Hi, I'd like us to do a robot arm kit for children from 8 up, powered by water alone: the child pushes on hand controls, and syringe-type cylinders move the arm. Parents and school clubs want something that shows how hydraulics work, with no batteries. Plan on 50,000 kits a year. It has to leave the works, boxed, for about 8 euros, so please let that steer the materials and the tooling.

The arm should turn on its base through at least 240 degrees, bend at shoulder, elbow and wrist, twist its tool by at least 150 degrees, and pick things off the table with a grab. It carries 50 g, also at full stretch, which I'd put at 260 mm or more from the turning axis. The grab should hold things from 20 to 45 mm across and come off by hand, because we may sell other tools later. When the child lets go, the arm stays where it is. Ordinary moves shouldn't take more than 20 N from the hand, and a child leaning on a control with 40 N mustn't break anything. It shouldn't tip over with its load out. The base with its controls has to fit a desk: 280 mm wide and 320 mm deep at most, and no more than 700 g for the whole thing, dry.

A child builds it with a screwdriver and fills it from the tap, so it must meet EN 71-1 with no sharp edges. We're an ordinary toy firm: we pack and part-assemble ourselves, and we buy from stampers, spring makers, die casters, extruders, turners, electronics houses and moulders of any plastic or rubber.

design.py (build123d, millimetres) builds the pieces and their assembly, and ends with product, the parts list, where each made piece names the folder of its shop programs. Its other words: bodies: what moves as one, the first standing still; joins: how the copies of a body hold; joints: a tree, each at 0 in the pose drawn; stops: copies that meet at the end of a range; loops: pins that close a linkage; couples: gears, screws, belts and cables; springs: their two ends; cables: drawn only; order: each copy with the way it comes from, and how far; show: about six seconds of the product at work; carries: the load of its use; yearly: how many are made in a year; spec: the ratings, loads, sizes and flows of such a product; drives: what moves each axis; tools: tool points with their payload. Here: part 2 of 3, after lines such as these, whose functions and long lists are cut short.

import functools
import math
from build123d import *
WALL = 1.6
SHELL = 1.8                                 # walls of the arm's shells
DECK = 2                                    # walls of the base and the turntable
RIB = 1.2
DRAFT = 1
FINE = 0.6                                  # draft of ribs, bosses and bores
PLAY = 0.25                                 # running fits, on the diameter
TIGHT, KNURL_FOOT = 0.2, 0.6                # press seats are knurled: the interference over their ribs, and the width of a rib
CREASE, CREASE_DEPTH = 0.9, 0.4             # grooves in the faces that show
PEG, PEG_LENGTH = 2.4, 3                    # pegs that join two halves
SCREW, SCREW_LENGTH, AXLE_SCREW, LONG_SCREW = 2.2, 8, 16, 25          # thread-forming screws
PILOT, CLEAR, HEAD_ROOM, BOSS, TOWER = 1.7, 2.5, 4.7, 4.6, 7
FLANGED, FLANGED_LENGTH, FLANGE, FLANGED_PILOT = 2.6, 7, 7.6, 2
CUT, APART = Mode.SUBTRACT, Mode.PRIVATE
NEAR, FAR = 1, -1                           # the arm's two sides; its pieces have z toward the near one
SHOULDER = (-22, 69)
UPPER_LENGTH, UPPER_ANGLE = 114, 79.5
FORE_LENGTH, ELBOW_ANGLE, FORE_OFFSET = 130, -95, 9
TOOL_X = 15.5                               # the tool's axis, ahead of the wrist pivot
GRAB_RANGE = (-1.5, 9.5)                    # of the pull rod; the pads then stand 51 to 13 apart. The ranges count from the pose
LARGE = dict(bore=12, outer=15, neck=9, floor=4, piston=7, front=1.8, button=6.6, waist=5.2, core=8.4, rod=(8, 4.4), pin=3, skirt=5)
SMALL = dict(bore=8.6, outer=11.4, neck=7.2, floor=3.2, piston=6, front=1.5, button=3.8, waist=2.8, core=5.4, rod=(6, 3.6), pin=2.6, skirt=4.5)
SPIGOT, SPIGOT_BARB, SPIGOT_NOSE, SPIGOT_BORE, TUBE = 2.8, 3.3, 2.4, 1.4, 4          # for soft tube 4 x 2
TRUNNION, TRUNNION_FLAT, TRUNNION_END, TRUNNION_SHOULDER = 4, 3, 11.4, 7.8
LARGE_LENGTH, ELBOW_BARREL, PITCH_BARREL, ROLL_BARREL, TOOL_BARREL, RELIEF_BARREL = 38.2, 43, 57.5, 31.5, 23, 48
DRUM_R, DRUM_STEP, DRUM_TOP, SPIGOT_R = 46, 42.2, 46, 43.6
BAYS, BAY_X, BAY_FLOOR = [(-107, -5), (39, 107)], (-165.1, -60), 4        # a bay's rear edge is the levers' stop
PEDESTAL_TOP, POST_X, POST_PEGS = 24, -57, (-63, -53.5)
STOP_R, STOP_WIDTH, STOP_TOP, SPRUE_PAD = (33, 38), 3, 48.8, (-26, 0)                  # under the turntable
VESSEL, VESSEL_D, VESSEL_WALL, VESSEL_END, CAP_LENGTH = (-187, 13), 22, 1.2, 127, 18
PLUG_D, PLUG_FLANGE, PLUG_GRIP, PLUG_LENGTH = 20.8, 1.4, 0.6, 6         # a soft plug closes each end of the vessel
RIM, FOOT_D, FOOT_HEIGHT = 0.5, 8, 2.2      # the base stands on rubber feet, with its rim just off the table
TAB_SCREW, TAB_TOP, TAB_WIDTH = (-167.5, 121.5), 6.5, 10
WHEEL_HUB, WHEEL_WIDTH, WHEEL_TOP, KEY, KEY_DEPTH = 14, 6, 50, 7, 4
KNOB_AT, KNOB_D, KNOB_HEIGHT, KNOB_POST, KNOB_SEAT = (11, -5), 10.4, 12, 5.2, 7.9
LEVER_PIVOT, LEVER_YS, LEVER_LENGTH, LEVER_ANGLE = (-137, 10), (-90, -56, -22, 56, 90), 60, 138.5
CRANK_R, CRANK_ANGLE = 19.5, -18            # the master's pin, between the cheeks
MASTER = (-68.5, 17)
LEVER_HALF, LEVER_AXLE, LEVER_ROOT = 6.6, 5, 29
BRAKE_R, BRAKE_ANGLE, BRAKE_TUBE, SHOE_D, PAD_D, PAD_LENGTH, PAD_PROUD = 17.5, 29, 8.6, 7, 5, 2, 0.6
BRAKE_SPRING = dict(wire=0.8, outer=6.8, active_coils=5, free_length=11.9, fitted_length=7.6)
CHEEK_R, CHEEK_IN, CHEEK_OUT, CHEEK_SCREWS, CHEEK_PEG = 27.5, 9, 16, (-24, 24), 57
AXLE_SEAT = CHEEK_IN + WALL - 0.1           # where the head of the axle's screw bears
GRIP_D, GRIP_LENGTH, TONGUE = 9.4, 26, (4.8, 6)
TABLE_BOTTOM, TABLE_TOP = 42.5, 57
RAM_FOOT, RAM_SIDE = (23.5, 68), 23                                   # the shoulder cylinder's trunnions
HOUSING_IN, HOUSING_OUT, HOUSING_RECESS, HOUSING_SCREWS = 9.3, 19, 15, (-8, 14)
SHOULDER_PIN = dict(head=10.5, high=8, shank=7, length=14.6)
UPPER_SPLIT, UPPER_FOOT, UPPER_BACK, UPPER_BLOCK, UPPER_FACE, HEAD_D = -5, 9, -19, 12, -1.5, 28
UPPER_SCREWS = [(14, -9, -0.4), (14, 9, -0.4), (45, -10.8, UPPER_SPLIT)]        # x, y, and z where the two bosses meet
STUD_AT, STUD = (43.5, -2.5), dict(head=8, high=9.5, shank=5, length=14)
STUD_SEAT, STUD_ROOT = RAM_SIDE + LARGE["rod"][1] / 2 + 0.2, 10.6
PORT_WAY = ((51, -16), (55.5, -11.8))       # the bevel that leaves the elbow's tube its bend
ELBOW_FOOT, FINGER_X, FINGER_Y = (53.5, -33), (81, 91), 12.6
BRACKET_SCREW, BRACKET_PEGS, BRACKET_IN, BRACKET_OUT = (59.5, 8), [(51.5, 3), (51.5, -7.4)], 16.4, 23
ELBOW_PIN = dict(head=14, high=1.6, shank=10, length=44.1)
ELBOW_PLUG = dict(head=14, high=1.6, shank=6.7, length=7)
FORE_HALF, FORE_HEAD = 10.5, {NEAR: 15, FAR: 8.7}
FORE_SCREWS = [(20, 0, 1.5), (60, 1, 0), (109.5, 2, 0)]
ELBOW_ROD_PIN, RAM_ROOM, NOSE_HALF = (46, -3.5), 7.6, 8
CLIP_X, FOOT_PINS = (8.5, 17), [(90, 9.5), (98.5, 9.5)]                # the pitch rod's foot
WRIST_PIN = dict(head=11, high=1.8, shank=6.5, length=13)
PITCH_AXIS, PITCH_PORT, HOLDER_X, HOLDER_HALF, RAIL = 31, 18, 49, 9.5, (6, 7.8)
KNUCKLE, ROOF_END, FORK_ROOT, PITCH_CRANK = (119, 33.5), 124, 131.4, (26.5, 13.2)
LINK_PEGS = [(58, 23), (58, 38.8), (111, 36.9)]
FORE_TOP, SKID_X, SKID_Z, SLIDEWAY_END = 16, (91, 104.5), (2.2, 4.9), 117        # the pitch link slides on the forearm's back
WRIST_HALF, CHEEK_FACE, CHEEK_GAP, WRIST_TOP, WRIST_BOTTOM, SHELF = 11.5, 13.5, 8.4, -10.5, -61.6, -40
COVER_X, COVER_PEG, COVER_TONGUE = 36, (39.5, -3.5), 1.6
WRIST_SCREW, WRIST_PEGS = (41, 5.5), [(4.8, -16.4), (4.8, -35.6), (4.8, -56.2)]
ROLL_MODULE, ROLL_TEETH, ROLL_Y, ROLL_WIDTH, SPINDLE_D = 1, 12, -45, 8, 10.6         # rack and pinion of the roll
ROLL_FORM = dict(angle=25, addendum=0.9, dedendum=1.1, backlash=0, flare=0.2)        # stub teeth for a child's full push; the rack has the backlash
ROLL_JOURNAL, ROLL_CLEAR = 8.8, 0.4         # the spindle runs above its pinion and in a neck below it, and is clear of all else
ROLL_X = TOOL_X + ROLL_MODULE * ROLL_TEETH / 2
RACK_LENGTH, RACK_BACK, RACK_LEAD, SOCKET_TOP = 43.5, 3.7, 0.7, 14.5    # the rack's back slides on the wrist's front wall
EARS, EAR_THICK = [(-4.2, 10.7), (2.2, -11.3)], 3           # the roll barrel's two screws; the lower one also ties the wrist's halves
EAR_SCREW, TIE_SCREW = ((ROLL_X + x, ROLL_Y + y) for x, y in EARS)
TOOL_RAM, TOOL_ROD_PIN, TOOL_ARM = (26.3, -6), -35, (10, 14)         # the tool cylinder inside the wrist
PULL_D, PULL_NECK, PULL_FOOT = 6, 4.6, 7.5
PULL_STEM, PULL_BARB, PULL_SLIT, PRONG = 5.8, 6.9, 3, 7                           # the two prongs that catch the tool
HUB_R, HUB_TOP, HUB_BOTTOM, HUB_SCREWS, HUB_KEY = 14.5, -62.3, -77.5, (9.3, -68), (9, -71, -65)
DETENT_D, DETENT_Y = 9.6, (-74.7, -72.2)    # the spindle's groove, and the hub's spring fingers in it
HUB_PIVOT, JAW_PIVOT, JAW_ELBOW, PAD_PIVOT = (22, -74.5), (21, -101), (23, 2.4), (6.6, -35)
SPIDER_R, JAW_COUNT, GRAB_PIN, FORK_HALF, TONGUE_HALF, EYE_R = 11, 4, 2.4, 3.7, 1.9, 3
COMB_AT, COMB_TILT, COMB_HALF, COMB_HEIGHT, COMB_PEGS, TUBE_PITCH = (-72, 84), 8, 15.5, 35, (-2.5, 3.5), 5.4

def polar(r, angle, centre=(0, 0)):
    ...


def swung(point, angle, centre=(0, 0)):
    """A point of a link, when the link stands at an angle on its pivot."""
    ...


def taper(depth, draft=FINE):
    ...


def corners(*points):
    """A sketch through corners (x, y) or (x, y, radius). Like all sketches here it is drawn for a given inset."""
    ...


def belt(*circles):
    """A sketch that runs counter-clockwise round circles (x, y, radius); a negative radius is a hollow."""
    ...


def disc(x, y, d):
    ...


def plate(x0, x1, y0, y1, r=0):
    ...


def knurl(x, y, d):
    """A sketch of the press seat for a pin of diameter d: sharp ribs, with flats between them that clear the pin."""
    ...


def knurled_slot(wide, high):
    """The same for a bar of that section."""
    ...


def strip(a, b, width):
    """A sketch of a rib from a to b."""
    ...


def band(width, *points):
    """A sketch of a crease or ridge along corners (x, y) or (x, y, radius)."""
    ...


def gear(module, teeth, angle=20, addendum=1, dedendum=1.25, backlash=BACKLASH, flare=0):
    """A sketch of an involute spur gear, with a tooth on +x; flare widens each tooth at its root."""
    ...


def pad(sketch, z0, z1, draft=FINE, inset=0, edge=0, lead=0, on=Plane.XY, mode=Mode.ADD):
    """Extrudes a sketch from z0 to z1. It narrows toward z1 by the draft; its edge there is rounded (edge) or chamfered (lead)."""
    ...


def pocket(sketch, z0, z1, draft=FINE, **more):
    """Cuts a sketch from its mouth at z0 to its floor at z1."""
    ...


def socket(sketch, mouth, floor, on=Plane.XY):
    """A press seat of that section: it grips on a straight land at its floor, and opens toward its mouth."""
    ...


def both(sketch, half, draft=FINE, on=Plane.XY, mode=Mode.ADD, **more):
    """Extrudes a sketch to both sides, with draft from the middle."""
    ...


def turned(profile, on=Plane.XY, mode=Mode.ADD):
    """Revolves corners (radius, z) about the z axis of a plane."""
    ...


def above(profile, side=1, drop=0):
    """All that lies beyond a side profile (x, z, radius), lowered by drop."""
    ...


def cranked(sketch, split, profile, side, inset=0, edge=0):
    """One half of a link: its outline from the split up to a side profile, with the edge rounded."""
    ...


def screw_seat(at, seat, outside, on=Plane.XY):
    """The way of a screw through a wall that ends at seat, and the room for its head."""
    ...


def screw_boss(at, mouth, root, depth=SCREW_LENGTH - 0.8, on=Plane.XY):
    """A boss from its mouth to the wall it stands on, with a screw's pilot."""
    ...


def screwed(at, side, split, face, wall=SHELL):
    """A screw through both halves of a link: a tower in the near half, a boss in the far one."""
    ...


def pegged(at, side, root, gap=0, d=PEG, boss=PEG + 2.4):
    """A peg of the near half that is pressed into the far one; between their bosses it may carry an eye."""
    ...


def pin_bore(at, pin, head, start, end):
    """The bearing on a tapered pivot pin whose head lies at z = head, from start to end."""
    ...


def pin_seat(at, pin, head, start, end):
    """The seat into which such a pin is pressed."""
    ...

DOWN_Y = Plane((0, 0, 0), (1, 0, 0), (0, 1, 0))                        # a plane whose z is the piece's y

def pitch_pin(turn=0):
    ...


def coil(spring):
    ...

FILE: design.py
def make_knob():
    with BuildPart() as knob:
        pad(disc(0, 0, KNOB_D), 0, KNOB_HEIGHT, edge=0.5)
        pocket(disc(0, 0, KNOB_POST + PLAY), 0, KNOB_SEAT)
        pocket(disc(0, 0, FLANGE + 0.3), KNOB_SEAT, KNOB_HEIGHT, -FINE)
        with PolarLocations(KNOB_D / 2 + 0.7, 6):
            pad(disc(-0.9, 0, 1.8), 0, KNOB_HEIGHT - 1, lead=0.3)
    return knob.part


def make_vessel():
    # Filled with water it weights the console, but the robot stands without
    with BuildPart() as tube:
        Cylinder(VESSEL_D / 2, 2 * (VESSEL_END - SHELL))
        Hole(VESSEL_D / 2 - VESSEL_WALL)
    return tube.part


def vessel_cap(side):
    """z = 0 is its outer face; the tab is screwed to the console."""
    x, top, deep = TAB_SCREW[0] - VESSEL[0], TAB_TOP - VESSEL[1], -side * (VESSEL_END - TAB_SCREW[1])
    with BuildPart() as cap:
        pad(disc(0, 0, VESSEL_D + 3.7), -side * CAP_LENGTH, 0, edge=0.6)
        pad(corners((4, 0.9 - VESSEL[1]), (x + 4.4, 0.9 - VESSEL[1], 0.6), (x + 4.4, top, 0.6), (4, top)), -side * TAB_WIDTH, -side * 0.4, 0.5,
            -taper(TAB_WIDTH, 0.25))
        socket(knurl(0, 0, VESSEL_D), -side * CAP_LENGTH, -side * SHELL)
        pocket(disc(0, 0, PLUG_D + PLAY), 0, -side * SHELL, 0)
        pocket(plate(-3.5, 3.5, -VESSEL_D, -9), 0, -side * (SHELL - 0.8), 0)          # a nail lifts the plug here
        pocket(plate(12.5, x + 3, 2.2 - VESSEL[1], top - 1.3), 0, -side * 1.8, 0)
        screw_seat((x, -deep), top, -VESSEL[1], on=DOWN_Y)
    return cap.part


def make_near_vessel_cap():
    return vessel_cap(NEAR)


def make_far_vessel_cap():
    return vessel_cap(FAR)


def make_vessel_plug():
    """It comes out through its cap, to fill the vessel; z = 0 lies on the tube's end."""
    r = VESSEL_D / 2 - VESSEL_WALL
    with BuildPart() as plug:
        turned([(0, PLUG_FLANGE), (PLUG_D / 2, PLUG_FLANGE, 0.3), (PLUG_D / 2, 0), (r + PLUG_GRIP / 2, 0), (r + PLUG_GRIP / 2, -PLUG_LENGTH / 2),
                (r - 0.4, -PLUG_LENGTH), (r - 1.4, -PLUG_LENGTH), (r - 1.5, 0, 0.5), (0, 0)])
    return plug.part


def make_foot():
    with BuildPart() as foot:
        turned([(0, 0), (FOOT_D / 2, 0), (FOOT_D / 2 - 0.65, -FOOT_HEIGHT), (0, -FOOT_HEIGHT)])
    return foot.part


# ---------------------------------------------------------------- levers
def lever_half(side):
    """x runs from the pivot to the grip."""
    crank, brake = polar(CRANK_R, CRANK_ANGLE), polar(BRAKE_R, BRAKE_ANGLE)
    root, neck = LEVER_ROOT, LEVER_LENGTH - GRIP_D / 2
    arm = corners((root, -6.3), (root + 7, -6.6), (neck, -4.2), (neck, 4.2), (root + 7, 6.6), (root, 6.3))
    slope = [(0, side * LEVER_HALF, 0), (root + 7, side * LEVER_HALF, 0), (neck + 5, side * 4.4, 0)]
    with BuildPart() as half:
        add(cranked(arm, 0, slope, side))
        add(cranked(arm, 0, slope, side, WALL), mode=CUT)
        pad(belt((0, 0, 5), (*crank, 3.6), (root + 1.5, 0, 5.6), (*brake, 5.1)), side * (LEVER_HALF - WALL), side * LEVER_HALF, 0)
        pad(disc(0, 0, LEVER_AXLE + 3), side * 6, side * (CHEEK_IN - 0.2), DRAFT)
        pocket(disc(0, 0, LEVER_AXLE + PLAY), side * (LEVER_HALF - WALL), side * CHEEK_IN, -FINE)
        pad(disc(*brake, SHOE_D + 2.8), side * 6, 0)                                # the tube of the brake's spring and shoes
        pad(disc(*brake, SHOE_D + 2.8), side * 6, side * BRAKE_TUBE)
        pocket(disc(*brake, SHOE_D + PLAY), 0, side * BRAKE_TUBE, -FINE)
        for at, d, mouth in (((0, 0), LEVER_AXLE, CHEEK_IN - 0.2), (brake, SHOE_D, BRAKE_TUBE)):
            pocket(disc(*at, d + PLAY), side * (mouth - 0.4), side * mouth, -45)
        pegged(crank, side, 6, LARGE["rod"][1] / 2 + 0.2, LARGE["pin"], 5.6)
        pegged((root + 6, 0), side, 5.6)
        pegged((neck - 6, 0), side, 4.2)
        pad(plate(neck - 1, LEVER_LENGTH + 2, -TONGUE[0] / 2, TONGUE[0] / 2), 0, side * TONGUE[1] / 2, 0)
        pocket(plate(neck + 0.5, LEVER_LENGTH + 0.6, -1, 1), 0, side * 1.6, 0)
    return half.part


def make_near_lever():
    return lever_half(NEAR)


def make_far_lever():
    return lever_half(FAR)


def make_grip():
    r, end = GRIP_D / 2, GRIP_LENGTH / 2
    with BuildPart() as grip:
        turned([(0, -end), (r - 0.7, -end, 3), (r, -5, 20), (r, 5, 20), (r - 0.7, end, 3), (0, end)])
        for z, at in ((1.8, r), (5.4, r - 0.1), (9, r - 0.35)):                     # ring grooves
            for way in (1, -1):
                turned([(at - 0.3, way * z), (at + 0.3, way * z - 0.9), (at + 0.3, way * z + 0.9)], mode=CUT)
        socket(knurled_slot(*TONGUE), -r - 1, 2.2, on=Plane.YZ)
        for way in (1, -1):
            pocket(plate(-2, 2, way * 4.4, way * 10.4, 1), -r - 1, 2.2, on=Plane.YZ)
    return grip.part


def make_brake_pad():
    with BuildPart() as block:
        pad(disc(0, 0, PAD_D), 0, PAD_LENGTH, 0)
    return block.part


def make_brake_shoe():
    """It slides in the lever's tube and carries the pad. z = 0 bears on the spring, and the stub below centres it there."""
    top, stub = CHEEK_IN - PAD_PROUD - BRAKE_SPRING["fitted_length"] / 2, BRAKE_SPRING["outer"] - 2 * BRAKE_SPRING["wire"] - PLAY
    with BuildPart() as shoe:
        turned([(0, top), (SHOE_D / 2 - 0.05, top), (SHOE_D / 2, 0.3), (SHOE_D / 2 - 0.3, 0), (0, 0)])
        pad(disc(0, 0, stub), 0, -1.5, lead=0.3)
        pocket(disc(0, 0, PAD_D - TIGHT), top, top + PAD_PROUD - PAD_LENGTH, 0)
        pocket(disc(0, 0, 2.6), -1.5, top + PAD_PROUD - PAD_LENGTH - WALL)
    return shoe.part


def make_brake_spring():
    return coil(BRAKE_SPRING)


def lever_cheek(side):
    """One side of a lever set, about the lever's pivot: a round housing, and a rail to the master's lug."""
    floor, (tx, ty) = BAY_FLOOR - LEVER_PIVOT[1], (MASTER[0] - LEVER_PIVOT[0], MASTER[1] - LEVER_PIVOT[1])
    mid, thick = side * (CHEEK_IN + CHEEK_OUT) / 2, (CHEEK_OUT - CHEEK_IN) / 2
    up = Plane((0, floor, mid), (1, 0, 0), (0, 1, 0))

    def hood(inset):
        arch = both(disc(0, floor, 2 * CHEEK_R), 20, 0, inset=inset, mode=APART)
        return arch & pad(plate(-30, 30, -thick, thick), 0, 30, inset=inset, on=up, mode=APART)
    with BuildPart() as cheek:
        add(hood(0))
        fillet([edge for edge in cheek.edges() if edge.length > 2 * CHEEK_R + 5], 1.2)
        add(hood(WALL), mode=CUT)
        pad(plate(CHEEK_R - WALL - 0.2, tx, -1.2, 1.2), 0, 9, on=up)
        lug = pad(corners((tx - 5, floor), (tx + 4.6, floor), (tx + 4.2, ty + 4.2, 4), (tx - 4.2, ty + 4.2, 4)), 0, side * 20, 0, mode=APART)
        add(lug & pad(plate(tx - 6, tx + 6, side * 0.4, side * (abs(mid) - TRUNNION_SHOULDER - 0.15)), 0, 20, on=up, mode=APART))
        pad(plate(tx - 4, tx + 0.2, -1, 1), 0, 8, on=up)
        pad(disc(CHEEK_PEG, 0, BOSS), 0, 2, on=up)
        pad(disc(CHEEK_PEG, 0, PEG), 0, -DECK, lead=0.3, on=up)
        for x in CHEEK_SCREWS:
            add(pad(disc(x, 0, BOSS), 0, CHEEK_R, -FINE, on=up, mode=APART) & hood(WALL / 2))
            pocket(disc(x, 0, PILOT), 0, 7.8, on=up)

        # Half of the lever's axle. One screw through both halves ties the cheeks together against the brake
        pad(disc(0, 0, LEVER_AXLE), side * (CHEEK_IN + 0.5), 0, inset=-taper(LEVER_HALF - WALL), lead=0.3)
        if side == NEAR:
            pocket(disc(0, 0, CLEAR), 0, mid, -FINE)
            pocket(disc(0, 0, HEAD_ROOM), AXLE_SEAT, CHEEK_OUT, -FINE)
        else:
            pocket(disc(0, 0, PILOT), 0, AXLE_SEAT - AXLE_SCREW - 2)
        pocket(disc(tx, ty, TRUNNION + PLAY), 0, mid, 0)
    return cheek.part


def make_near_cheek():
    return lever_cheek(NEAR)


def make_far_cheek():
    return lever_cheek(FAR)


# ---------------------------------------------------------------- tube guides
COMB = Pos(COMB_AT[0], 0, COMB_AT[1]) * Rot(0, -COMB_TILT, 0) * Plane.YZ.location     # x across, y up, z to the front


def make_post():
    """x and y are the robot's x and z."""
    lean = lambda y, z: swung((z, y), COMB_TILT, COMB_AT)
    column = corners((POST_PEGS[0] - 4, PEDESTAL_TOP), (POST_PEGS[1] + 3.5, PEDESTAL_TOP), (POST_PEGS[1] + 3.5, PEDESTAL_TOP + 3),
                     (POST_X + 4, PEDESTAL_TOP + 3),
                     (POST_X + 3.5, 76), (POST_X - 6, 90), lean(7, 4), lean(-16, 4), (POST_X - 3.5, 68), (POST_X - 4, PEDESTAL_TOP + 3),
                     (POST_PEGS[0] - 4, PEDESTAL_TOP + 3))
    with BuildPart() as post:
        both(column, 4.4)
        for y in (49, 73):
            both(disc(POST_X, y, 9), 4.8)
        for side in (NEAR, FAR):
            for y in (49, 73):
                pocket(disc(POST_X, y, 6.2), side * 4.8, side * 0.8)
            for y0, y1 in ((PEDESTAL_TOP + 3, 44), (54, 68)):
                pocket(plate(POST_X - 2.2, POST_X + 2.2, y0, y1), side * 4.4, side * 0.8)
            pocket(corners((-64.5, 69.8), (-62.4, 69.6), (-62.4, 77.2), (-65.6, 78.4)), side * 4.4, side * 0.8)
            pocket(corners((-65.8, 80.2), (-57.2, 78.6), (-63.8, 88.4), (-67, 89)), side * 4.4, side * 0.8)
        for x in POST_PEGS:
            pad(disc(x, 0, 4), PEDESTAL_TOP + 1, PEDESTAL_TOP - 5, 0, lead=0.4, on=DOWN_Y)
        for y in COMB_PEGS:
            pad(disc(0, y, 3), 4.5, 0.6, 0, lead=0.3, on=Plane(Rot(-90, 0, 0) * COMB))
    return post.part


def make_comb():
    # The tubes run up between its teeth, behind the two front bars and ahead of the rear one. It is fixed to its post
    inner = 2.5 * TUBE_PITCH + 0.3
    with BuildPart() as comb:
        for way in (1, -1):
            both(plate(way * inner, way * COMB_HALF, -6, COMB_HEIGHT, 0.8), 5.1)
            pad(disc(6, 0, 4), way * (COMB_HALF - 0.5), way * (COMB_HALF + 1.6), 0, lead=0.4, on=Plane.YZ)         # the boss on each side
        pad(plate(-inner - 1, inner + 1, -5.5, 6.5), 0, 1.8)
        pad(plate(-4.4, 4.4, -5.2, 6.2), 1, 4)
        pad(plate(-inner - 1, inner + 1, COMB_HEIGHT - 10.2, COMB_HEIGHT - 0.4), 0.4, 2)
        for y in (COMB_HEIGHT - 10, COMB_HEIGHT - 1.8):
            pad(plate(-inner - 1, inner + 1, y, y + RIB), 1, 4)
        with GridLocations(3.9, 0, 6, 1):
            pad(plate(-RIB / 2, RIB / 2, COMB_HEIGHT - 9.4, COMB_HEIGHT - 1.2), 1, 4)
        with GridLocations(TUBE_PITCH, 0, 4, 1):
            pad(plate(-RIB / 2, RIB / 2, 12, COMB_HEIGHT - 1), 1, -3.8)
        pad(plate(-inner - 1, inner + 1, 7.5, 10.5), -TUBE - 0.2, -TUBE - 0.2 - WALL, 0)
        for y in COMB_PEGS:
            socket(knurl(0, y, 3), 4, 0)
    return comb.part


def make_tube_clip():
    with BuildPart() as clip:
        both(plate(-2.5 * TUBE_PITCH - 1.2, 2.5 * TUBE_PITCH + 1.2, -3.2, 3.2, 2), 2.2, 0)
        with GridLocations(TUBE_PITCH, 0, 5, 1):
            both(disc(0, 0, TUBE + 0.1), 3, 0, mode=CUT)
    return clip.part


def make_forearm_clip():
    """It holds two tubes down; x is the forearm's z, and its foot is caught between the shells."""
    top = 12 - SHELL - 0.15
    with BuildPart() as clip:
        both(corners((-8.2, 13.4), (-6.8, 13.4), (-6.8, 17.6), (-1.2, 17.6), (-1.2, 13.3), (-2.4, 13.3), (-2.4, 12.1), (-1.2, 12.1), (-1.2, top), (-3.4, top),
                     (-3.4, top - 1.5),
                     (3.4, top - 1.5), (3.4, top), (1.2, top), (1.2, 12.1), (2.8, 12.1), (2.8, 13.3), (1.2, 13.3), (1.2, 17.6), (9.4, 17.6), (9.4, 13.4),
                     (11.4, 13.4), (11.4, 19.4, 1), (-8.2, 19.4, 1)), (CLIP_X[1] - CLIP_X[0]) / 2 - 0.1)
    return clip.part


# ---------------------------------------------------------------- turntable and shoulder
def make_turntable():
    under, trough = TABLE_TOP - DECK, plate(-25, 19, -RAM_SIDE - 3, -RAM_SIDE + 3, 1)
    lug = corners((RAM_FOOT[0] - 8.5, TABLE_TOP - 1), (RAM_FOOT[0] + 6.8, TABLE_TOP - 1), (RAM_FOOT[0] + 5, RAM_FOOT[1] + 6, 3),
                  (RAM_FOOT[0] - 5.5, RAM_FOOT[1] + 6, 3))
    with BuildPart() as table:
        turned([(0, TABLE_TOP), (DRUM_R - 2.8, TABLE_TOP), (DRUM_R - 2.5, TABLE_TOP + 0.5), (DRUM_R - 0.1, TABLE_TOP + 0.5, 0.9), (DRUM_R + 0.15, TABLE_BOTTOM),
                (SPIGOT_R + 0.5, TABLE_BOTTOM),
                (SPIGOT_R + 0.3, under), (42, under), (41.85, DRUM_TOP + 0.05), (40.55, DRUM_TOP + 0.05), (40.4, under), (0, under)])
        guard = turned([(SPIGOT_R, TABLE_TOP), (DRUM_R - 0.6, TABLE_TOP), (DRUM_R - 0.85, TABLE_TOP + 13), (SPIGOT_R + 0.25, TABLE_TOP + 13)], mode=APART)
        add(guard & pad(corners((-24, TABLE_TOP - 1), (24, TABLE_TOP - 1), (19, TABLE_TOP + 12, 3), (-19, TABLE_TOP + 12, 3)), -30, -50, 0, on=Plane.YZ,
                        mode=APART))

        # The trough of the shoulder's tube
        pad(trough, under + 1, TABLE_TOP - 7.6, inset=-WALL)
        pocket(trough, TABLE_TOP, TABLE_TOP - 6)

        # Lugs of the shoulder cylinder, with keyholes for its trunnions
        for way in (1, -1):
            sides = plate(0, 40, -RAM_SIDE + way * (TRUNNION_SHOULDER + 0.15), -RAM_SIDE + way * (TRUNNION_END + 0.3))
            add(both(lug, 50, 0, on=Plane.XZ, mode=APART) & pad(sides, TABLE_TOP - 1, 80, mode=APART))
            face = -RAM_SIDE + way * TRUNNION_END
            pad(plate(RAM_FOOT[0] - 2.2, RAM_FOOT[0] + 2.2, face - way, face + way * 0.8), TABLE_TOP - 1, RAM_FOOT[1] - 3)       # the rib on its face
        both(disc(*RAM_FOOT, TRUNNION + PLAY), 50, 0, on=Plane.XZ, mode=CUT)
        pocket(plate(RAM_FOOT[0] - TRUNNION_FLAT / 2 - 0.1, RAM_FOOT[0] + TRUNNION_FLAT / 2 + 0.1, -40, 0), RAM_FOOT[1], 80, -FINE)

        # Key for the worm wheel, stop, and the housings' screws
        pad(plate(-KEY / 2, KEY / 2, -KEY / 2, KEY / 2, 1), under + 1, WHEEL_TOP - KEY_DEPTH, inset=-taper(under + 1 - WHEEL_TOP + KEY_DEPTH), lead=0.6)
        pocket(disc(0, 0, FLANGED_PILOT + 0.1), WHEEL_TOP - KEY_DEPTH, under)
        pad(plate(STOP_R[0], 41.2, -STOP_WIDTH / 2, STOP_WIDTH / 2), DRUM_TOP + 0.5, under + 1, -0.5)
        for angle in (45, 90, 135, 180):
            pad(strip(polar(9, angle), polar(41, angle), RIB), under + 1, under - 3, 0)
        with Locations(housing_screws()):
            pocket(disc(0, 0, CLEAR), under, TABLE_TOP, 0)
    return table.part


def housing_screws():
    return [(SHOULDER[0] + x, -side * (HOUSING_IN + 3.4)) for side in (NEAR, FAR) for x in HOUSING_SCREWS]


def shoulder_housing(side):
    floor, inside = TABLE_TOP - SHOULDER[1], side * HOUSING_IN
    arch = corners((-15, floor), (21.5, floor), (19, 17.5, 17.3), (-15, 17.5, 16.5))
    with BuildPart() as housing:
        pad(arch, inside, side * HOUSING_OUT, lead=2.6)
        pocket(arch, inside, side * (HOUSING_OUT - SHELL), inset=SHELL, lead=1.6)
        pad(disc(0, 0, 21.2), side * (HOUSING_OUT - 0.9), side * (HOUSING_RECESS - WALL))
        pocket(disc(0, 0, 18), side * HOUSING_OUT, side * HOUSING_RECESS, 4)
        pad(disc(0, 0, SHOULDER_PIN["shank"] + 3.4), side * (HOUSING_RECESS - 1), inside)
        pin_bore((0, 0), SHOULDER_PIN, side * (HOUSING_RECESS + 0.1), side * HOUSING_RECESS, inside)
        ramp = corners((20.6, floor), (36, floor), (35, floor + 3), (20, floor + 13))
        pad(ramp, inside, inside + side * 4.5)
        pocket(corners((22, floor + WALL), (34, floor + WALL), (21.6, floor + 9.9)), inside + side * 4.5, inside + side * WALL, 0)
        for x in HOUSING_SCREWS:
            pad(plate(x - 2.2, x + 2.2, floor + 1.5, floor + 7.8), inside + side * 1, side * (HOUSING_OUT - 1.5), -FINE)
            pocket(disc(x, -side * (HOUSING_IN + 3.4), PILOT), floor, floor + 6.7, on=DOWN_Y)
    return housing.part


def make_near_shoulder_housing():
    return shoulder_housing(NEAR)


def make_far_shoulder_housing():
    return shoulder_housing(FAR)


def pivot_pin(pin, wall=1.3):
    """A cap on a hollow, slightly tapered shank; z = 0 is the underside of the cap."""
    tip = pin["shank"] - 2 * taper(pin["length"])
    with BuildPart() as piece:
        pad(disc(0, 0, pin["head"]), 0, pin["high"], edge=0.7)
        pad(disc(0, 0, pin["shank"]), 0, -pin["length"], lead=0.3)
        pocket(disc(0, 0, tip - 2 * wall), -pin["length"], pin["high"] - WALL)
    return piece.part


def make_shoulder_pin():
    with BuildPart() as pin:
        add(pivot_pin(SHOULDER_PIN))
        pocket(disc(0, 0, 4.4), SHOULDER_PIN["high"], SHOULDER_PIN["high"] - CREASE_DEPTH, 45)          # the dimple in its cap
    return pin.part


def make_stud():
    return pivot_pin(STUD, 1.1)


def make_elbow_pin():
    """The elbow cap is pressed into its open end."""
    tip = -ELBOW_PIN["length"]
    with BuildPart() as pin:
        add(pivot_pin(ELBOW_PIN, 1.4))
        pocket(knurl(0, 0, ELBOW_PLUG["shank"]), tip, tip + ELBOW_PLUG["length"] + 0.3)
    return pin.part


def make_elbow_cap():
    return pivot_pin(ELBOW_PLUG)


def make_wrist_pin():
    return pivot_pin(WRIST_PIN)


# ---------------------------------------------------------------- upper arm
UPPER_OUTLINE = belt((0, 0, 10.5), (16, -8, 8), (90, -8, 8), (UPPER_LENGTH, 0, 12.5), (90, 8.5, 8), (16, 8, 8))
ELBOW_HEAD = UPPER_BACK - 0.9               # where the elbow pin's cap bears


def pivot_head(x, split, face, side):
    """The round head of a link at the elbow, with a ring groove."""
    pad(disc(x, 0, HEAD_D), split, face, edge=1)
    turned([(9.6, face), (9.9, face - side * 0.5), (10.9, face - side * 0.5), (11.2, face)], Plane((x, 0, 0)), CUT)


def make_far_upper_arm():
    """The far shell. It carries the lug of the elbow cylinder."""
    side_view = [(-20, -UPPER_FOOT, 0), (26, -UPPER_FOOT, 3), (36, UPPER_BACK, 3), (140, UPPER_BACK, 0)]
    lug, crown = belt((*ELBOW_FOOT, 9.5), (ELBOW_FOOT[0], -13, 9.5)), UPPER_BACK - 1.5
    lug_view = corners((-50, UPPER_BACK + 2), (-23, crown), (0, crown), (0, -40), (-50, -40))
    with BuildPart() as shell:
        add(cranked(UPPER_OUTLINE, UPPER_SPLIT, side_view, FAR, edge=1.5))
        pivot_head(UPPER_LENGTH, UPPER_SPLIT, ELBOW_HEAD, FAR)
        add(pad(lug, UPPER_SPLIT, crown, DRAFT, edge=1.2, mode=APART) - both(lug_view, 100, 0, on=Plane.YZ, mode=APART))
        add(cranked(UPPER_OUTLINE, UPPER_SPLIT, side_view, FAR, SHELL), mode=CUT)
        pocket(disc(UPPER_LENGTH, 0, HEAD_D), UPPER_SPLIT, UPPER_BACK + SHELL - 0.2, inset=SHELL)
        pocket(corners((45.8, -41, 7), (61.2, -41, 7), (61.2, -16.2), (45.8, -16.2)), UPPER_SPLIT, UPPER_BACK + 3.2, DRAFT)

        # The lug's inner rim, gusset and bearing
        rim = corners((44, -42.5, 9.4), (63, -42.5, 9.4), (63, -16.4), (44, -16.4))
        add(pad(rim, UPPER_SPLIT, 1.5, DRAFT, mode=APART) - pad(corners((45.8, -41, 7), (61.2, -41, 7), (61.2, -10), (45.8, -10)), UPPER_SPLIT, 1.5, -DRAFT,
            mode=APART))
        pad(disc(*ELBOW_FOOT, 12), UPPER_BACK + 2.5, UPPER_BACK + 6.2)
        pocket(disc(*ELBOW_FOOT, 9.5), crown, UPPER_BACK + 4.6, 5)
        pad(disc(*ELBOW_FOOT, TRUNNION + 3.3), FORE_OFFSET - 6, UPPER_BACK + 5.4, -FINE)
        pocket(disc(*ELBOW_FOOT, TRUNNION + 0.35), FORE_OFFSET - 6, UPPER_BACK + 6.2)
        pad(corners((62.5, -16.4), (62.5, -27), (71, -15.5), (62.5, -15)), UPPER_SPLIT, UPPER_SPLIT - 3, 0)

        # The panel with its ribbed bar
        pocket(plate(62, 95, -5, 10.5, 1.5), UPPER_BACK - 1, UPPER_BACK + 0.5, 0)
        pad(plate(70, 99, 0.5, 5.5, 1.5), UPPER_BACK + 0.8, UPPER_BACK - 0.4, 0)
        with Locations([(x, 3) for x in range(74, 90, 3)]):
            pad(plate(-0.6, 0.6, -1.8, 1.8), UPPER_BACK, UPPER_BACK - 0.8, 0)
        pocket(band(CREASE, (64, -9.8), (81, -12, 60), (99, -8.4)), UPPER_BACK - 1, UPPER_BACK + CREASE_DEPTH, 0)
        pocket(strip((22, -13.5), (22, 13.5), CREASE), -UPPER_FOOT - 1, CREASE_DEPTH - UPPER_FOOT, 0)

        # Hubs, bosses and ribs
        pad(disc(0, 0, SHOULDER_PIN["shank"] + 3.2), -UPPER_FOOT + 1, -0.2)
        pin_seat((0, 0), SHOULDER_PIN, -HOUSING_RECESS - 0.1, -UPPER_FOOT, 0)
        pad(disc(UPPER_LENGTH, 0, ELBOW_PIN["shank"] + 3), UPPER_SPLIT, UPPER_BACK + 1, -FINE)
        pin_seat((UPPER_LENGTH, 0), ELBOW_PIN, ELBOW_HEAD, ELBOW_HEAD, UPPER_SPLIT)
        for x, y, split in UPPER_SCREWS:
            screwed((x, y), FAR, split, UPPER_BACK if split == UPPER_SPLIT else -UPPER_FOOT)
        for x in (68, 84):
            pad(plate(x - RIB / 2, x + RIB / 2, -15, 15.5), UPPER_SPLIT - 5, UPPER_BACK + 1, -FINE)
    return shell.part

def make_near_upper_arm():
    """The near shell. It carries the shoulder cylinder's stud and the bracket."""
    side_view = [(-20, UPPER_FOOT, 0), (22, UPPER_FOOT, 0), (24, UPPER_BLOCK, 0), (55.2, UPPER_BLOCK, 0), (55.8, UPPER_FACE, 0), (140, UPPER_FACE, 0)]
    room_view = [(-20, UPPER_FOOT, 0), (23, UPPER_FOOT, 0), (25, UPPER_BLOCK, 0), (53.4, UPPER_BLOCK, 0), (54, UPPER_FACE, 0), (140, UPPER_FACE, 0)]
    head, stud_top = FORE_OFFSET - FORE_HEAD[FAR] - 0.2, RAM_SIDE - LARGE["rod"][1] / 2 - 0.2
    (x0, y0), (x1, y1) = PORT_WAY
    bevel = corners((2 * x0 - x1, 2 * y0 - y1), (2 * x1 - x0, 2 * y0 - y1), (2 * x1 - x0, 2 * y1 - y0))
    room = cranked(UPPER_OUTLINE, UPPER_SPLIT, room_view, NEAR, SHELL) - pad(bevel, UPPER_FACE - SHELL, UPPER_BLOCK, -DRAFT, -SHELL, mode=APART)
    with BuildPart() as shell:
        add(cranked(UPPER_OUTLINE, UPPER_SPLIT, side_view, NEAR))
        pocket(bevel, UPPER_FACE, UPPER_BLOCK, -DRAFT)
        pad(disc(UPPER_LENGTH, 0, HEAD_D), UPPER_SPLIT, head)
        add(room, mode=CUT)
        pocket(disc(UPPER_LENGTH, 0, HEAD_D), UPPER_SPLIT, head - SHELL, inset=SHELL)
        pad(disc(0, 0, SHOULDER_PIN["shank"] + 3.2), UPPER_FOOT - 1, 0.2)
        pin_seat((0, 0), SHOULDER_PIN, HOUSING_RECESS + 0.1, UPPER_FOOT, 0)
        pad(disc(UPPER_LENGTH, 0, ELBOW_PIN["shank"] + 3), UPPER_SPLIT, head - 1, -FINE)
        pin_seat((UPPER_LENGTH, 0), ELBOW_PIN, ELBOW_HEAD, UPPER_SPLIT, head)

        # The stud's boss flares at its root and goes on inside as a tube, from which ribs lead the thrust into the side walls
        x, y = STUD_AT
        pad(disc(x, y, STUD["head"]), UPPER_BLOCK - 1, stud_top)
        pad(disc(x, y, STUD_ROOT), UPPER_BLOCK, UPPER_BLOCK + 3.6, 20)
        pad(disc(x, y, STUD["head"] + 0.8), UPPER_BLOCK - 1, UPPER_SPLIT + 1)
        for end in ((x, 15), (x, -9), (24, y), (54.6, y)):
            pad(strip(STUD_AT, end, 1.5), UPPER_BLOCK - 1, UPPER_SPLIT + 3 if end[0] >= x else 1)
        pin_seat(STUD_AT, STUD, STUD_SEAT, stud_top, UPPER_BLOCK - SHELL)
        pocket(disc(x, y, STUD["shank"] + 0.8), UPPER_BLOCK - SHELL, UPPER_SPLIT, -FINE)
        for x, y, split in UPPER_SCREWS:
            screwed((x, y), NEAR, split, UPPER_BLOCK if split == UPPER_SPLIT else UPPER_FOOT)
        screw_boss(BRACKET_SCREW, UPPER_FACE, UPPER_FACE - 8.5)
        for at in BRACKET_PEGS:
            pad(disc(*at, 5.6), UPPER_BLOCK - 1, UPPER_BLOCK - 4.6)
            pocket(knurl(*at, 3), UPPER_BLOCK, UPPER_BLOCK - PEG_LENGTH - 0.3)

        # Two creases, and the ribbed fingers that hold two tubes
        pocket(strip((58, -2.5), (98, -2.5), CREASE), UPPER_FACE + 1, UPPER_FACE - CREASE_DEPTH, 0)
        pocket(band(CREASE, (60, -11.4), (80, -14.4, 60), (99, -10.4)), UPPER_FACE + 1, UPPER_FACE - CREASE_DEPTH, 0)
        (x0, x1), y = FINGER_X, FINGER_Y
        for way in (1, -1):
            pad(plate(x0, x1, y + way * TUBE / 2, y + way * (TUBE / 2 + 1.4), 0.5), UPPER_FACE - 1, UPPER_FACE + 8)
        for x in (x0 + 2, x1 - 2):
            pad(plate(x - RIB / 2, x + RIB / 2, y - TUBE / 2 - 3, y - TUBE / 2 - 1), UPPER_FACE - 1, UPPER_FACE + 6.5)
    return shell.part


def make_bracket():
    outline = belt((*ELBOW_FOOT, 10), (57.8, 3.5, 9.4), (36, -9, -13))
    with BuildPart() as bracket:
        pad(outline, BRACKET_IN - 1.4, BRACKET_OUT, DRAFT, edge=1.5)
        both(corners((-12, BRACKET_OUT), (-1, BRACKET_OUT - 2.4), (20, BRACKET_OUT - 3), (20, 40), (-12, 40)), 100, 0, on=Plane.YZ, mode=CUT)
        room = pad(outline, BRACKET_IN - 1.4, BRACKET_OUT - SHELL, DRAFT, SHELL, mode=APART)
        add(room - both(corners((-12, BRACKET_OUT - SHELL), (-1, BRACKET_OUT - 2.4 - SHELL), (20, BRACKET_OUT - 3 - SHELL), (20, 40), (-12, 40)), 100, 0,
                        on=Plane.YZ, mode=APART), mode=CUT)
        pad(disc(*ELBOW_FOOT, 12), BRACKET_OUT - 1, BRACKET_OUT - 2.4, 0)
        pocket(disc(*ELBOW_FOOT, 9.5), BRACKET_OUT, BRACKET_OUT - 1.1, 5)
        pad(disc(*ELBOW_FOOT, TRUNNION + 3.3), BRACKET_OUT - 2, FORE_OFFSET + 6)
        pocket(disc(*ELBOW_FOOT, TRUNNION + 0.35), FORE_OFFSET + 6, FORE_OFFSET + TRUNNION_END + 0.2)
        pad(disc(*BRACKET_SCREW, TOWER), UPPER_FACE, BRACKET_OUT - 3.6, -FINE)
        screw_seat(BRACKET_SCREW, UPPER_FACE, BRACKET_OUT)
        for at, root in zip(BRACKET_PEGS, (3.4, 1.4)):
            pad(disc(*at, 4.2), UPPER_BLOCK, BRACKET_OUT - root, -FINE)
            pad(disc(*at, 3), UPPER_BLOCK, UPPER_BLOCK - PEG_LENGTH, lead=0.3)
    return bracket.part


# ---------------------------------------------------------------- forearm
def forearm_shell(side):
    outline = corners((0, -11.5), (21, -11.5, 20), (39, -7.5, 10), (50, -8.5, 10), (85, -27.5, 36), (114, -7.5, 3), (115.6, FORE_TOP, 11), (39, FORE_TOP, 30),
                      (22, 12, 30), (0, 12))
    head, face = side * FORE_HEAD[side], side * FORE_HALF
    side_view = [(-20, head - side * 0.9, 0), (22, head - side * 0.9, 20), (38, face, 20), (140, face, 0)]
    nose = corners((108, -7.2), (FORE_LENGTH, -7.2), (FORE_LENGTH, 7), (123, 10), (118, 13.5), (108, 13.5))
    fin = corners((105, 14.6), (111, 11.6), (118, 11.5), (121.5, 10.5), (117.4, 21, 1.5), (106, 19.4, 0.8))
    with BuildPart() as shell:
        add(cranked(outline, 0, side_view, side, edge=1.5))
        pivot_head(0, 0, head, side)
        pad(corners((111, -8), (114.6, -11.6, 0.6), (118, -9, 0.6), (114, -3)), 0, face - side * 0.3)     # the heel
        pad(nose, 0, side * NOSE_HALF)
        pad(plate(104, SLIDEWAY_END, 11, FORE_TOP), 0, side * (NOSE_HALF - 2.5), DRAFT)        # the end of the slideway, between the fins
        add(pad(nose, 0, side * (NOSE_HALF - 2.5), -FINE, -0.3, mode=APART) & pad(fin, 0, side * NOSE_HALF, 0, mode=APART))       # the fin's root
        add(cranked(outline, 0, side_view, side, SHELL), mode=CUT)
        pocket(disc(0, 0, HEAD_D), 0, head - side * (SHELL + 0.4), inset=SHELL)

        # The ribbed nose with the wrist's hub
        pocket(corners((116.2, -5.6), (124, -5.6), (124, 7.4), (117.4, 11.8), (116.2, 11.8)), 0, side * (NOSE_HALF - 3.2))
        pocket(disc(113.6, 13.2, 2.2), 0, side * (NOSE_HALF - 3.2))
        pocket(corners((116.4, -5.8), (122.6, -5.8), (122.6, 8.4), (116.4, 11)), side * NOSE_HALF, side * (NOSE_HALF - 1.6), 0)
        pad(disc(FORE_LENGTH, 0, 14.6), 0, side * NOSE_HALF)
        pocket(disc(FORE_LENGTH, 0, 12), 0, side * (NOSE_HALF - SHELL))
        pad(disc(FORE_LENGTH, 0, WRIST_PIN["shank"] + 2.8), side * (NOSE_HALF - 1), 0)
        pin_seat((FORE_LENGTH, 0), WRIST_PIN, side * (CHEEK_FACE + 0.1), side * NOSE_HALF, 0)
        pad(fin, side * (NOSE_HALF - 2.8), side * (NOSE_HALF - 0.1), 0)
        for web in (((107.6, 18.4), (107.8, 16.8), (112.2, 15.4), (114, 19.3)), ((113.4, 14.6), (118.8, 13), (116.2, 19.4))):
            pocket(corners(*web), side * NOSE_HALF, side * (NOSE_HALF - 1.4), 0)

        # Outside: the boss of the elbow rod, the panel with its bar, and the creases
        pad(disc(*ELBOW_ROD_PIN, 15.6), side * RAM_ROOM, face + side * 2, edge=1)
        pocket(disc(*ELBOW_ROD_PIN, 12), side * 7, face + side * 0.3)
        crease = band(CREASE, (14, 8.2), (25, 8.2, 20), (40, 11.4, 20), (101.5, 11.4, 4), (104.2, -10.4, 4), (97.5, -11.2))
        add(pad(crease, 0, side * 20, 0, mode=APART) & above(side_view, side, CREASE_DEPTH), mode=CUT)
        pocket(plate(65, 96, -5, 8, 1.5), face + side, face - side * 0.5, 0)
        pad(plate(70, 106, -0.8, 3.2, 1), face - side * 0.8, face + side * 0.4, 0)
        pocket(strip((102.4, -8.6), (111, -7.6), CREASE), face + side, face - side * CREASE_DEPTH, 0)

        # Openings for the elbow cylinder, the pitch rod's foot and the clip
        pocket(plate(35.5, 55.5, -16, -5), 0, side * RAM_ROOM)
        pocket(plate(FOOT_PINS[0][0] - 3.5, FOOT_PINS[1][0] + 3.5, 12, 18), 0, side * 1.9, 0)
        pocket(plate(*CLIP_X, 8, 18), 0, side * 1.3, 0)

        # Hub, pins and bosses
        pad(disc(0, 0, ELBOW_PIN["shank"] + 3), 0, head - side, -FINE)
        start, end = sorted((0, head))
        pin_bore((0, 0), ELBOW_PIN, ELBOW_HEAD - FORE_OFFSET, start, end)
        pegged(ELBOW_ROD_PIN, side, FORE_HALF + 1, SMALL["rod"][1] / 2 + 0.2, SMALL["pin"], 5)
        for at in FOOT_PINS:
            pegged(at, side, FORE_HALF - 1, SMALL["rod"][1] / 2 + 0.05)
        for x, y, split in FORE_SCREWS:
            screwed((x, y), side, split, head - side * 0.9 if split else face)
        pad(plate(78, 78 + RIB, -19.5, 15), side * 4, face - side, -FINE)
    return shell.part


def make_near_forearm():
    return forearm_shell(NEAR)


def make_far_forearm():
    return forearm_shell(FAR)


def pitch_link(side):
    """Half of the long link, in the forearm's coordinates: a holder round the barrel, and a rail to the knuckle."""
    mouth, (wide, thick), r = PITCH_PORT + PITCH_BARREL, SMALL["rod"], SMALL["outer"] / 2
    holder = corners((HOLDER_X, 22.4, 2), (HOLDER_X + 6, 20.6, 2), (mouth + 1.9, 20.6, 1.8), (mouth + 1.9, 41.2, 2), (HOLDER_X + 6, 41.2, 2),
                     (HOLDER_X, 38.8, 2))
    rail = corners((mouth + 1, 22.5), (96, 22.5, 20), (125, 29.6, 6), (137, 31, 2), (137, 38, 2), (128, 43.4, 5), (96, 36.2, 30), (mouth + 1, 36.2))
    under_roof = corners((mouth + 2.1, 15), (140, 15), (140, 50), (ROOF_END, 50), (ROOF_END, 41.1), (96, 34.8, 31.4), (mouth + 2.1, 34.8))
    barb = mouth - SMALL["skirt"] + 1.5
    with BuildPart() as link:
        pad(holder, 0, side * HOLDER_HALF, edge=1.4)
        pocket(holder, 0, side * (HOLDER_HALF - SHELL), inset=SHELL)
        pad(plate(barb - RIB, barb, 21.6, 40.2), 0, side * (HOLDER_HALF - 1), -FINE)
        add(pad(rail, 0, side * RAIL[1], edge=0.8, mode=APART) - pad(under_roof, 0, side * RAIL[0], mode=APART))
        pocket(plate(mouth - 1, mouth + 3, PITCH_AXIS - wide / 2 - 0.15, PITCH_AXIS + wide / 2 + 0.15), 0, side * (thick / 2 + 0.15), 0)
        pad(band(RIB, (mouth + 1, 36.3), (96, 36.3, 30), (ROOF_END - 3, 41.9)), 0, side * 2.4)         # the roof's ridge, and the crease under it
        pocket(band(CREASE, (mouth + 3, 33.4), (96, 33.4, 30), (124, 39.7)), side * (RAIL[1] + 1), side * (RAIL[1] - CREASE_DEPTH), 0)
        pad(corners((ROOF_END + 1, 41.1), (131, 41.3), (128, 43, 1), (ROOF_END + 1, 42.4)), side * (RAIL[0] + 0.5), side * 4.95, 0)
        # The skid takes the short link's side pull, so that rod and seal carry none
        heel, toe = SKID_X
        skid = corners((heel, FORE_TOP + 0.05, 1), (toe, FORE_TOP + 0.05, 1), (toe, 19, 1), (heel + 8, 21.5, 3), (heel + 7, 26), (heel, 26))
        pad(skid, side * SKID_Z[1], side * SKID_Z[0])
        add(pad(skid, side * RAIL[0], side * SKID_Z[1], 0, mode=APART) & pad(rail, 0, side * RAIL[1], 0, mode=APART))
        for x in (56, 68):                                                          # the catches on the holder's side
            pad(plate(x - 3, x + 3, 23, 26), side * (HOLDER_HALF - 1), side * (HOLDER_HALF + 0.6), 0)
        pocket(plate(63.6, 64.4, 21.5, 42), side * (HOLDER_HALF + 1), side * (HOLDER_HALF - CREASE_DEPTH), 0)
        pocket(plate(63.6, 64.4, 41.2 - CREASE_DEPTH, 42), side * HOLDER_HALF, 0)
        for at in LINK_PEGS:
            pegged(at, side, 7.9 if at[0] < mouth else RAIL[0] + 0.5, boss=4.6)
        pocket(disc(PITCH_AXIS, 0, 2 * r + 0.1), HOLDER_X - 1, barb + 0.5, 0, on=Plane.YZ)
        pad(disc(*KNUCKLE, 5), side * (RAIL[0] + 0.5), side * 4.8, 0)
        pad(disc(*KNUCKLE, 2.8), side * 5, side * 2.1, 0, lead=0.3)
    return link.part


def make_near_pitch_link():
    return pitch_link(NEAR)


def make_far_pitch_link():
    return pitch_link(FAR)


def make_short_link():
    """In the forearm's coordinates. Its fork straddles the pitch rod."""
    crank = pitch_pin()
    with BuildPart() as link:
        body = corners((FORK_ROOT, 30.9), (135.5, 30.9, 6), (146.8, 24.6, 4), (149, 15.4, 3.4), (156.2, 17.1, 3.4), (153.2, 29.5, 7), (137, 38.9, 7),
                       (FORK_ROOT, 38.8))
        both(body, 2.6)
        for side in (NEAR, FAR):
            pad(belt((*KNUCKLE, 3.2), (135, 35, 3.4)), side * 2, side * 4.6)
            pocket(disc(135, 35, 4.2), side * 4.6, side * 0.9)
            pocket(belt((141.5, 32.6, 1.8), (149, 26.8, 2)), side * 2.6, side * 0.9)
        both(disc(*KNUCKLE, 2.8 + PLAY), 5, 0, mode=CUT)
        both(disc(*crank, 3 + PLAY), 5, 0, mode=CUT)
    return link.part


# ---------------------------------------------------------------- wrist
def wrist_shell(side):
    cheek = belt((0, 0, 11.2), (30, 4, 15.5), (31, 15, 8), (2, 43.5, -32.3))
    back = [(-1, WRIST_TOP), (-1, -42), (-2, -44), (-2, WRIST_BOTTOM + 3), (1, WRIST_BOTTOM)]
    body = corners(*back, (27, WRIST_BOTTOM, 1), (27, SHELF), (35.8, SHELF, 1), (35.8, WRIST_TOP))
    spine = corners(*back, (11, WRIST_BOTTOM), (11, WRIST_TOP))
    inside, top, low = side * (WRIST_HALF - WALL), ROLL_Y + ROLL_WIDTH / 2, ROLL_Y - ROLL_WIDTH / 2
    along = Plane((TOOL_X, 0, 0), (1, 0, 0), (0, 1, 0))
    teeth = ROLL_MODULE * (ROLL_TEETH / 2 + ROLL_FORM["addendum"]) + ROLL_CLEAR
    with BuildPart() as shell:
        pad(body, 0, side * WRIST_HALF, edge=0.8)
        pad(spine, 0, side * (CHEEK_FACE - 0.3), edge=0.8)
        pocket(body, 0, inside, inset=WALL)
        pocket(spine, 0, side * (CHEEK_FACE - 0.3 - WALL), inset=WALL)
        pad(cheek, side * CHEEK_GAP, side * CHEEK_FACE, edge=1.2)
        pocket(cheek, side * CHEEK_GAP, side * (CHEEK_FACE - SHELL), inset=WALL)
        pad(disc(0, 0, WRIST_PIN["shank"] + 3.4), side * (CHEEK_FACE - 1), side * CHEEK_GAP)
        pin_bore((0, 0), WRIST_PIN, side * (CHEEK_FACE + 0.1), side * CHEEK_FACE, side * CHEEK_GAP)
        turned([(6.2, side * CHEEK_FACE), (6.4, side * (CHEEK_FACE - 0.4)), (7.2, side * (CHEEK_FACE - 0.4)), (7.4, side * CHEEK_FACE)], mode=CUT)

        pocket(plate(11.4, 36, -16.5, -12.4), side * (WRIST_HALF + 0.1), side * (WRIST_HALF - 0.5), 0)       # the seam under the cheek

        # Shelves above and below the pinion, and the way of the tool cylinder and its arm
        for y, front in ((top + 0.25, 26.6), (low - 0.25 - WALL, 26)):
            pad(plate(-0.6, front, y, y + WALL), 0, inside + side * 0.5, -FINE)
            pad(plate(-0.8, 10, y - 0.15, y + WALL + 0.15), inside, side * (CHEEK_FACE - 1.2), 0)
        pocket(disc(0, 0, ROLL_JOURNAL + PLAY), WRIST_BOTTOM - 1, top + 3, 0, on=along)
        pocket(disc(0, 0, SPINDLE_D + 2 * ROLL_CLEAR), low - 3, low, 0, on=along)
        pocket(plate(TOOL_X - teeth, TOOL_X + teeth, top, top + 0.25 + ROLL_CLEAR), 0, side * teeth)
        pocket(disc(TOOL_RAM[0] - TOOL_X, 0, SMALL["outer"] + 0.3), -13, -10, 0, on=along)
        pocket(plate(TOOL_X - 4.5, TOOL_RAM[0], -13, -10), 0, side * 4.4)
        pegged((TOOL_RAM[0], TOOL_ROD_PIN), side, WRIST_HALF - 1, SMALL["rod"][1] / 2 + 0.2, SMALL["pin"], 5)
        pegged(PITCH_CRANK, side, CHEEK_FACE - 1, 2.8, 3, 5.6)
        pegged(COVER_PEG, side, CHEEK_FACE - 1, COVER_TONGUE)
        for at in WRIST_PEGS:
            pegged(at, side, CHEEK_FACE - 1)
        screwed(WRIST_SCREW, side, COVER_TONGUE, side * CHEEK_FACE)

        if side == NEAR:
            # The socket of the roll cylinder and the bosses of its ears
            pad(belt(*(c for at in (EAR_SCREW, TIE_SCREW) for c in ((*at, 3.2), (ROLL_X, ROLL_Y, 9)))), inside, SOCKET_TOP)
            pad(disc(*TIE_SCREW, BOSS + 0.4), 0, inside + 0.5, -FINE)
            pad(corners((26, TIE_SCREW[1]), (27, TIE_SCREW[1]), (27, SHELF), (29, SHELF), (29, SHELF + 1), (26, SHELF + 1)), 0, inside + 0.2, -FINE)
            pocket(disc(ROLL_X, ROLL_Y, LARGE["outer"] + PLAY), SOCKET_TOP, WRIST_HALF, 0)
            pocket(disc(*TIE_SCREW, CLEAR), 0, SOCKET_TOP, -FINE)
            screw_boss(EAR_SCREW, SOCKET_TOP - 0.01, 7.3, 6.9)
            pocket(disc(*EAR_SCREW, PILOT), SOCKET_TOP, SOCKET_TOP - 1, 0)
            pocket(disc(*COVER_PEG, 5), CHEEK_FACE, CHEEK_FACE - 0.5, 0)
            pad(plate(23, 33, -35.2, -34), WRIST_HALF - 0.5, WRIST_HALF + 0.8, 0)   # the rib over the socket
        else:
            screw_boss(TIE_SCREW, 0, inside - 0.5, LONG_SCREW - SOCKET_TOP - EAR_THICK + 0.8)
            port_slot = belt(*((TOOL_RAM[0], TOOL_RAM[1] + y, TUBE / 2 + 0.8) for y in (-1.6, 10.4)))
            pocket(port_slot, -CHEEK_FACE, -CHEEK_GAP + 1, 0)
            pocket(strip(TOOL_RAM, (TOOL_RAM[0], -13), TUBE + 1.6), -CHEEK_FACE, 0.5 - WRIST_HALF, 0)       # it runs on to the cheek's rim
        # The rack's way out is a slot flush with the shelves and the front wall that guide it, so that no edge meets its tip
        pocket(plate(ROLL_X - 1.3, ROLL_X + RACK_BACK + 0.25, low - 0.25, top + 0.25), inside, side * WRIST_HALF, 0)
    return shell.part


def make_near_wrist():
    return wrist_shell(NEAR)


def make_far_wrist():
    return wrist_shell(FAR)


def make_wrist_cover():
    """In the wrist's coordinates; its tongue is caught between the cheeks."""
    front = corners((-52, -10, 2), (-46, -13), (-12.2, -13, 2), (-12.2, 13, 2), (-46, 13), (-52, 10, 2))
    hump = plate(-32, -18.5, -7, 7, 2)
    with BuildPart() as cover:
        pad(front, COVER_X, 44.5, DRAFT, edge=1.5, on=Plane.YZ)
        add(pad(hump, 43, 51, 8, edge=1.5, on=Plane.YZ, mode=APART) - both(corners((44, -33.5), (52, -23), (52, -33.5)), 20, 0, mode=APART))
        pocket(front, COVER_X, 44.5 - WALL, DRAFT, inset=WALL, on=Plane.YZ)
        add(pad(hump, 42, 51 - WALL, 8, WALL - 0.15, on=Plane.YZ, mode=APART)
            - both(corners((42, -33.5), (50, -23), (52, -23), (52, -33.5)), 20, 0, mode=APART), mode=CUT)
        with GridLocations(0, 6.2, 1, 2), Locations((0, -40.5, -3.8), (0, -40.5, 3.8)):
            pocket(plate(-2.2, 2.2, -2.4, 2.4), 42, 45, 0, on=Plane.YZ)
        pad(corners((-13, -7.9), (-3, -6.5), (-3, 6.5), (-13, 7.9)), 42.8, 44.4, 0, on=Plane.YZ)
        pad(plate(-13, 9, -1.5, 1.5), 44.3, 36.3, on=Plane.YZ)
        both(disc(*COVER_PEG, PEG + PLAY), 3, 0, mode=CUT)
        both(disc(*WRIST_SCREW, BOSS + 0.25), 3, 0, mode=CUT)
    return cover.part


def make_spindle():
    # Along the tool's axis: the roll pinion on a hollow shaft. Its end is the tool mount, with two open flats and a groove
    top, low, r = ROLL_Y + ROLL_WIDTH / 2, ROLL_Y - ROLL_WIDTH / 2, SPINDLE_D / 2
    groove, (lower, upper) = DETENT_D / 2, DETENT_Y
    crown, shoulder, neck = top + WALL + 0.6, WRIST_BOTTOM - 0.1, WRIST_BOTTOM + WALL + 0.25
    with BuildPart() as spindle:
        pad(gear(ROLL_MODULE, ROLL_TEETH, **ROLL_FORM), low, top, 0)
        pad(disc(0, 0, ROLL_JOURNAL), top, crown, DRAFT)
        turned([(0, low), (r, low), (r, upper + 0.5), (groove, upper + 0.2), (groove, lower), (r, lower + groove - r), (r, HUB_BOTTOM + 1.7),
                (r - 1.1, HUB_BOTTOM), (0, HUB_BOTTOM)])
        # The neck runs in the wrist's floor, and its lower shoulder takes the thrust of the grip
        turned([(ROLL_JOURNAL / 2, shoulder), (r + 1, shoulder), (r + 1, neck), (ROLL_JOURNAL / 2, neck)], mode=CUT)
        for end in (crown, HUB_BOTTOM):
            pocket(disc(0, 0, PULL_D + PLAY), (top + HUB_BOTTOM) / 2, end, -FINE)
        for way in (1, -1):
            pocket(plate(-6, 6, way * HUB_KEY[0] / 2, way * 7), HUB_BOTTOM, HUB_KEY[2], 0)
    return spindle.part


def make_pull_rod():
    """Along y. The tool cylinder's arm lifts it by its neck; its slit foot snaps into the spider. Its step stays below the hub all through the stroke."""
    seat, foot = TOOL_RAM[1] - TOOL_ARM[1] - 0.2, JAW_PIVOT[1]
    top, step, catch = TOOL_RAM[1] - TOOL_ARM[0] + 0.1, HUB_BOTTOM - GRAB_RANGE[1] - 0.2, foot - WALL - 0.05
    with BuildPart() as rod:
        turned([(0, top), (PULL_NECK / 2, top), (PULL_NECK / 2, seat), (PULL_D / 2, seat), (PULL_D / 2, step + 0.4), (PULL_FOOT / 2, step - 0.6),
                (PULL_FOOT / 2, foot), (PULL_STEM / 2, foot), (PULL_STEM / 2, catch), (0, catch)], on=DOWN_Y)
        barb = turned([(0, catch), (PULL_BARB / 2, catch), (PULL_BARB / 2, catch - 0.4), (PULL_STEM / 2, catch - 2),
                       (PULL_STEM / 2 - 0.4, catch - PRONG, 0.5), (0, catch - PRONG)], DOWN_Y, APART)
        add(barb & both(plate(-5, 5, catch - PRONG - 1, catch), 1.6, 0, mode=APART))
        both(plate(-PULL_SLIT / 2, PULL_SLIT / 2, catch - PRONG - 3, step - 2.2, 1.4), PULL_FOOT, -FINE, mode=CUT)
        for side in (NEAR, FAR):
            for y0, y1 in ((step + 1.5, -56), (-54.5, seat - 7)):
                pocket(plate(-1.2, 1.2, y0, y1, 1), side * 3, side * 0.7, 0)
        pocket(disc(0, 0, FLANGED_PILOT), top, top - FLANGED_LENGTH - 0.7, on=DOWN_Y)
    return rod.part


# ---------------------------------------------------------------- grab
def hub_half(side):
    """About the tool's axis, y. The hub slides onto the spindle's flats, and two spring fingers of each half drop into its groove."""
    def drum(inset):
        top, bottom, r = HUB_TOP - inset, HUB_BOTTOM + inset, HUB_R - inset
        body = turned([(0, top + 1), (r - 1.6, top + 1), (r, top - 0.6), (r, bottom + 0.6), (r - 1.6, bottom - 1), (0, bottom - 1)], DOWN_Y, APART)
        return body & pad(plate(-20, 20, bottom, top), 0, side * 20, mode=APART)
    r, y = HUB_PIVOT
    lug = corners((HUB_R - 1.2, y - 2.7), (r + 2.7, y - 2.6, 2.5), (r + 2.7, y + 2.5, 2.5), (HUB_R - 1.2, y + EYE_R + 0.6))
    with BuildPart() as hub:
        add(drum(0))
        add(drum(WALL), mode=CUT)
        for way in (1, -1):
            at = (way * HUB_SCREWS[0], HUB_SCREWS[1])
            add(pad(belt((*at, TOWER / 2), (at[0], HUB_TOP - 1, TOWER / 2)) if side == NEAR else disc(*at, BOSS), 0, side * HUB_R, -FINE, mode=APART)
                & drum(WALL / 2))
            if side == NEAR:
                screw_seat(at, 0, HUB_R)
            else:
                pocket(disc(*at, PILOT), 0, 0.8 - SCREW_LENGTH)
            on = Plane((0, 0, 0), (way, 0, 0), (0, 0, way))
            pad(lug, 0, way * side * TONGUE_HALF, 0, on=on)
            both(disc(r, y, GRAB_PIN + PLAY), 3, 0, on=on, mode=CUT)
        on = Plane((0, 0, 0), (0, 0, side), (-side, 0, 0))
        add(both(lug, 3, 0, on=on, mode=APART) & pad(plate(-TONGUE_HALF, TONGUE_HALF, -90, -60), side * (HUB_R - 2), side * 30, mode=APART))
        both(disc(r, y, GRAB_PIN + PLAY), 3, 0, on=on, mode=CUT)
        for way in (1, -1):
            pad(plate(way * 1, way * 2.6, HUB_KEY[1] + 0.15, HUB_KEY[2] - 0.15), side * (HUB_KEY[0] / 2 + 0.08), side * (HUB_R - 1), -FINE)
            add(pad(plate(way * DETENT_D / 2, way * (DETENT_D / 2 + WALL), *DETENT_Y), side * 0.3, side * HUB_R, -FINE, 0.06, mode=APART) & drum(WALL / 2))
        pocket(disc(0, 0, SPINDLE_D + 0.15), HUB_TOP + 1, HUB_TOP - 2.4, 0, on=DOWN_Y)
        pocket(disc(0, 0, SPINDLE_D + 0.15), HUB_TOP - 0.5, HUB_TOP, -45, on=DOWN_Y)
        pocket(disc(0, 0, SPINDLE_D + 0.15), HUB_BOTTOM - 1, HUB_BOTTOM + 2.4, 0, on=DOWN_Y)
    return hub.part
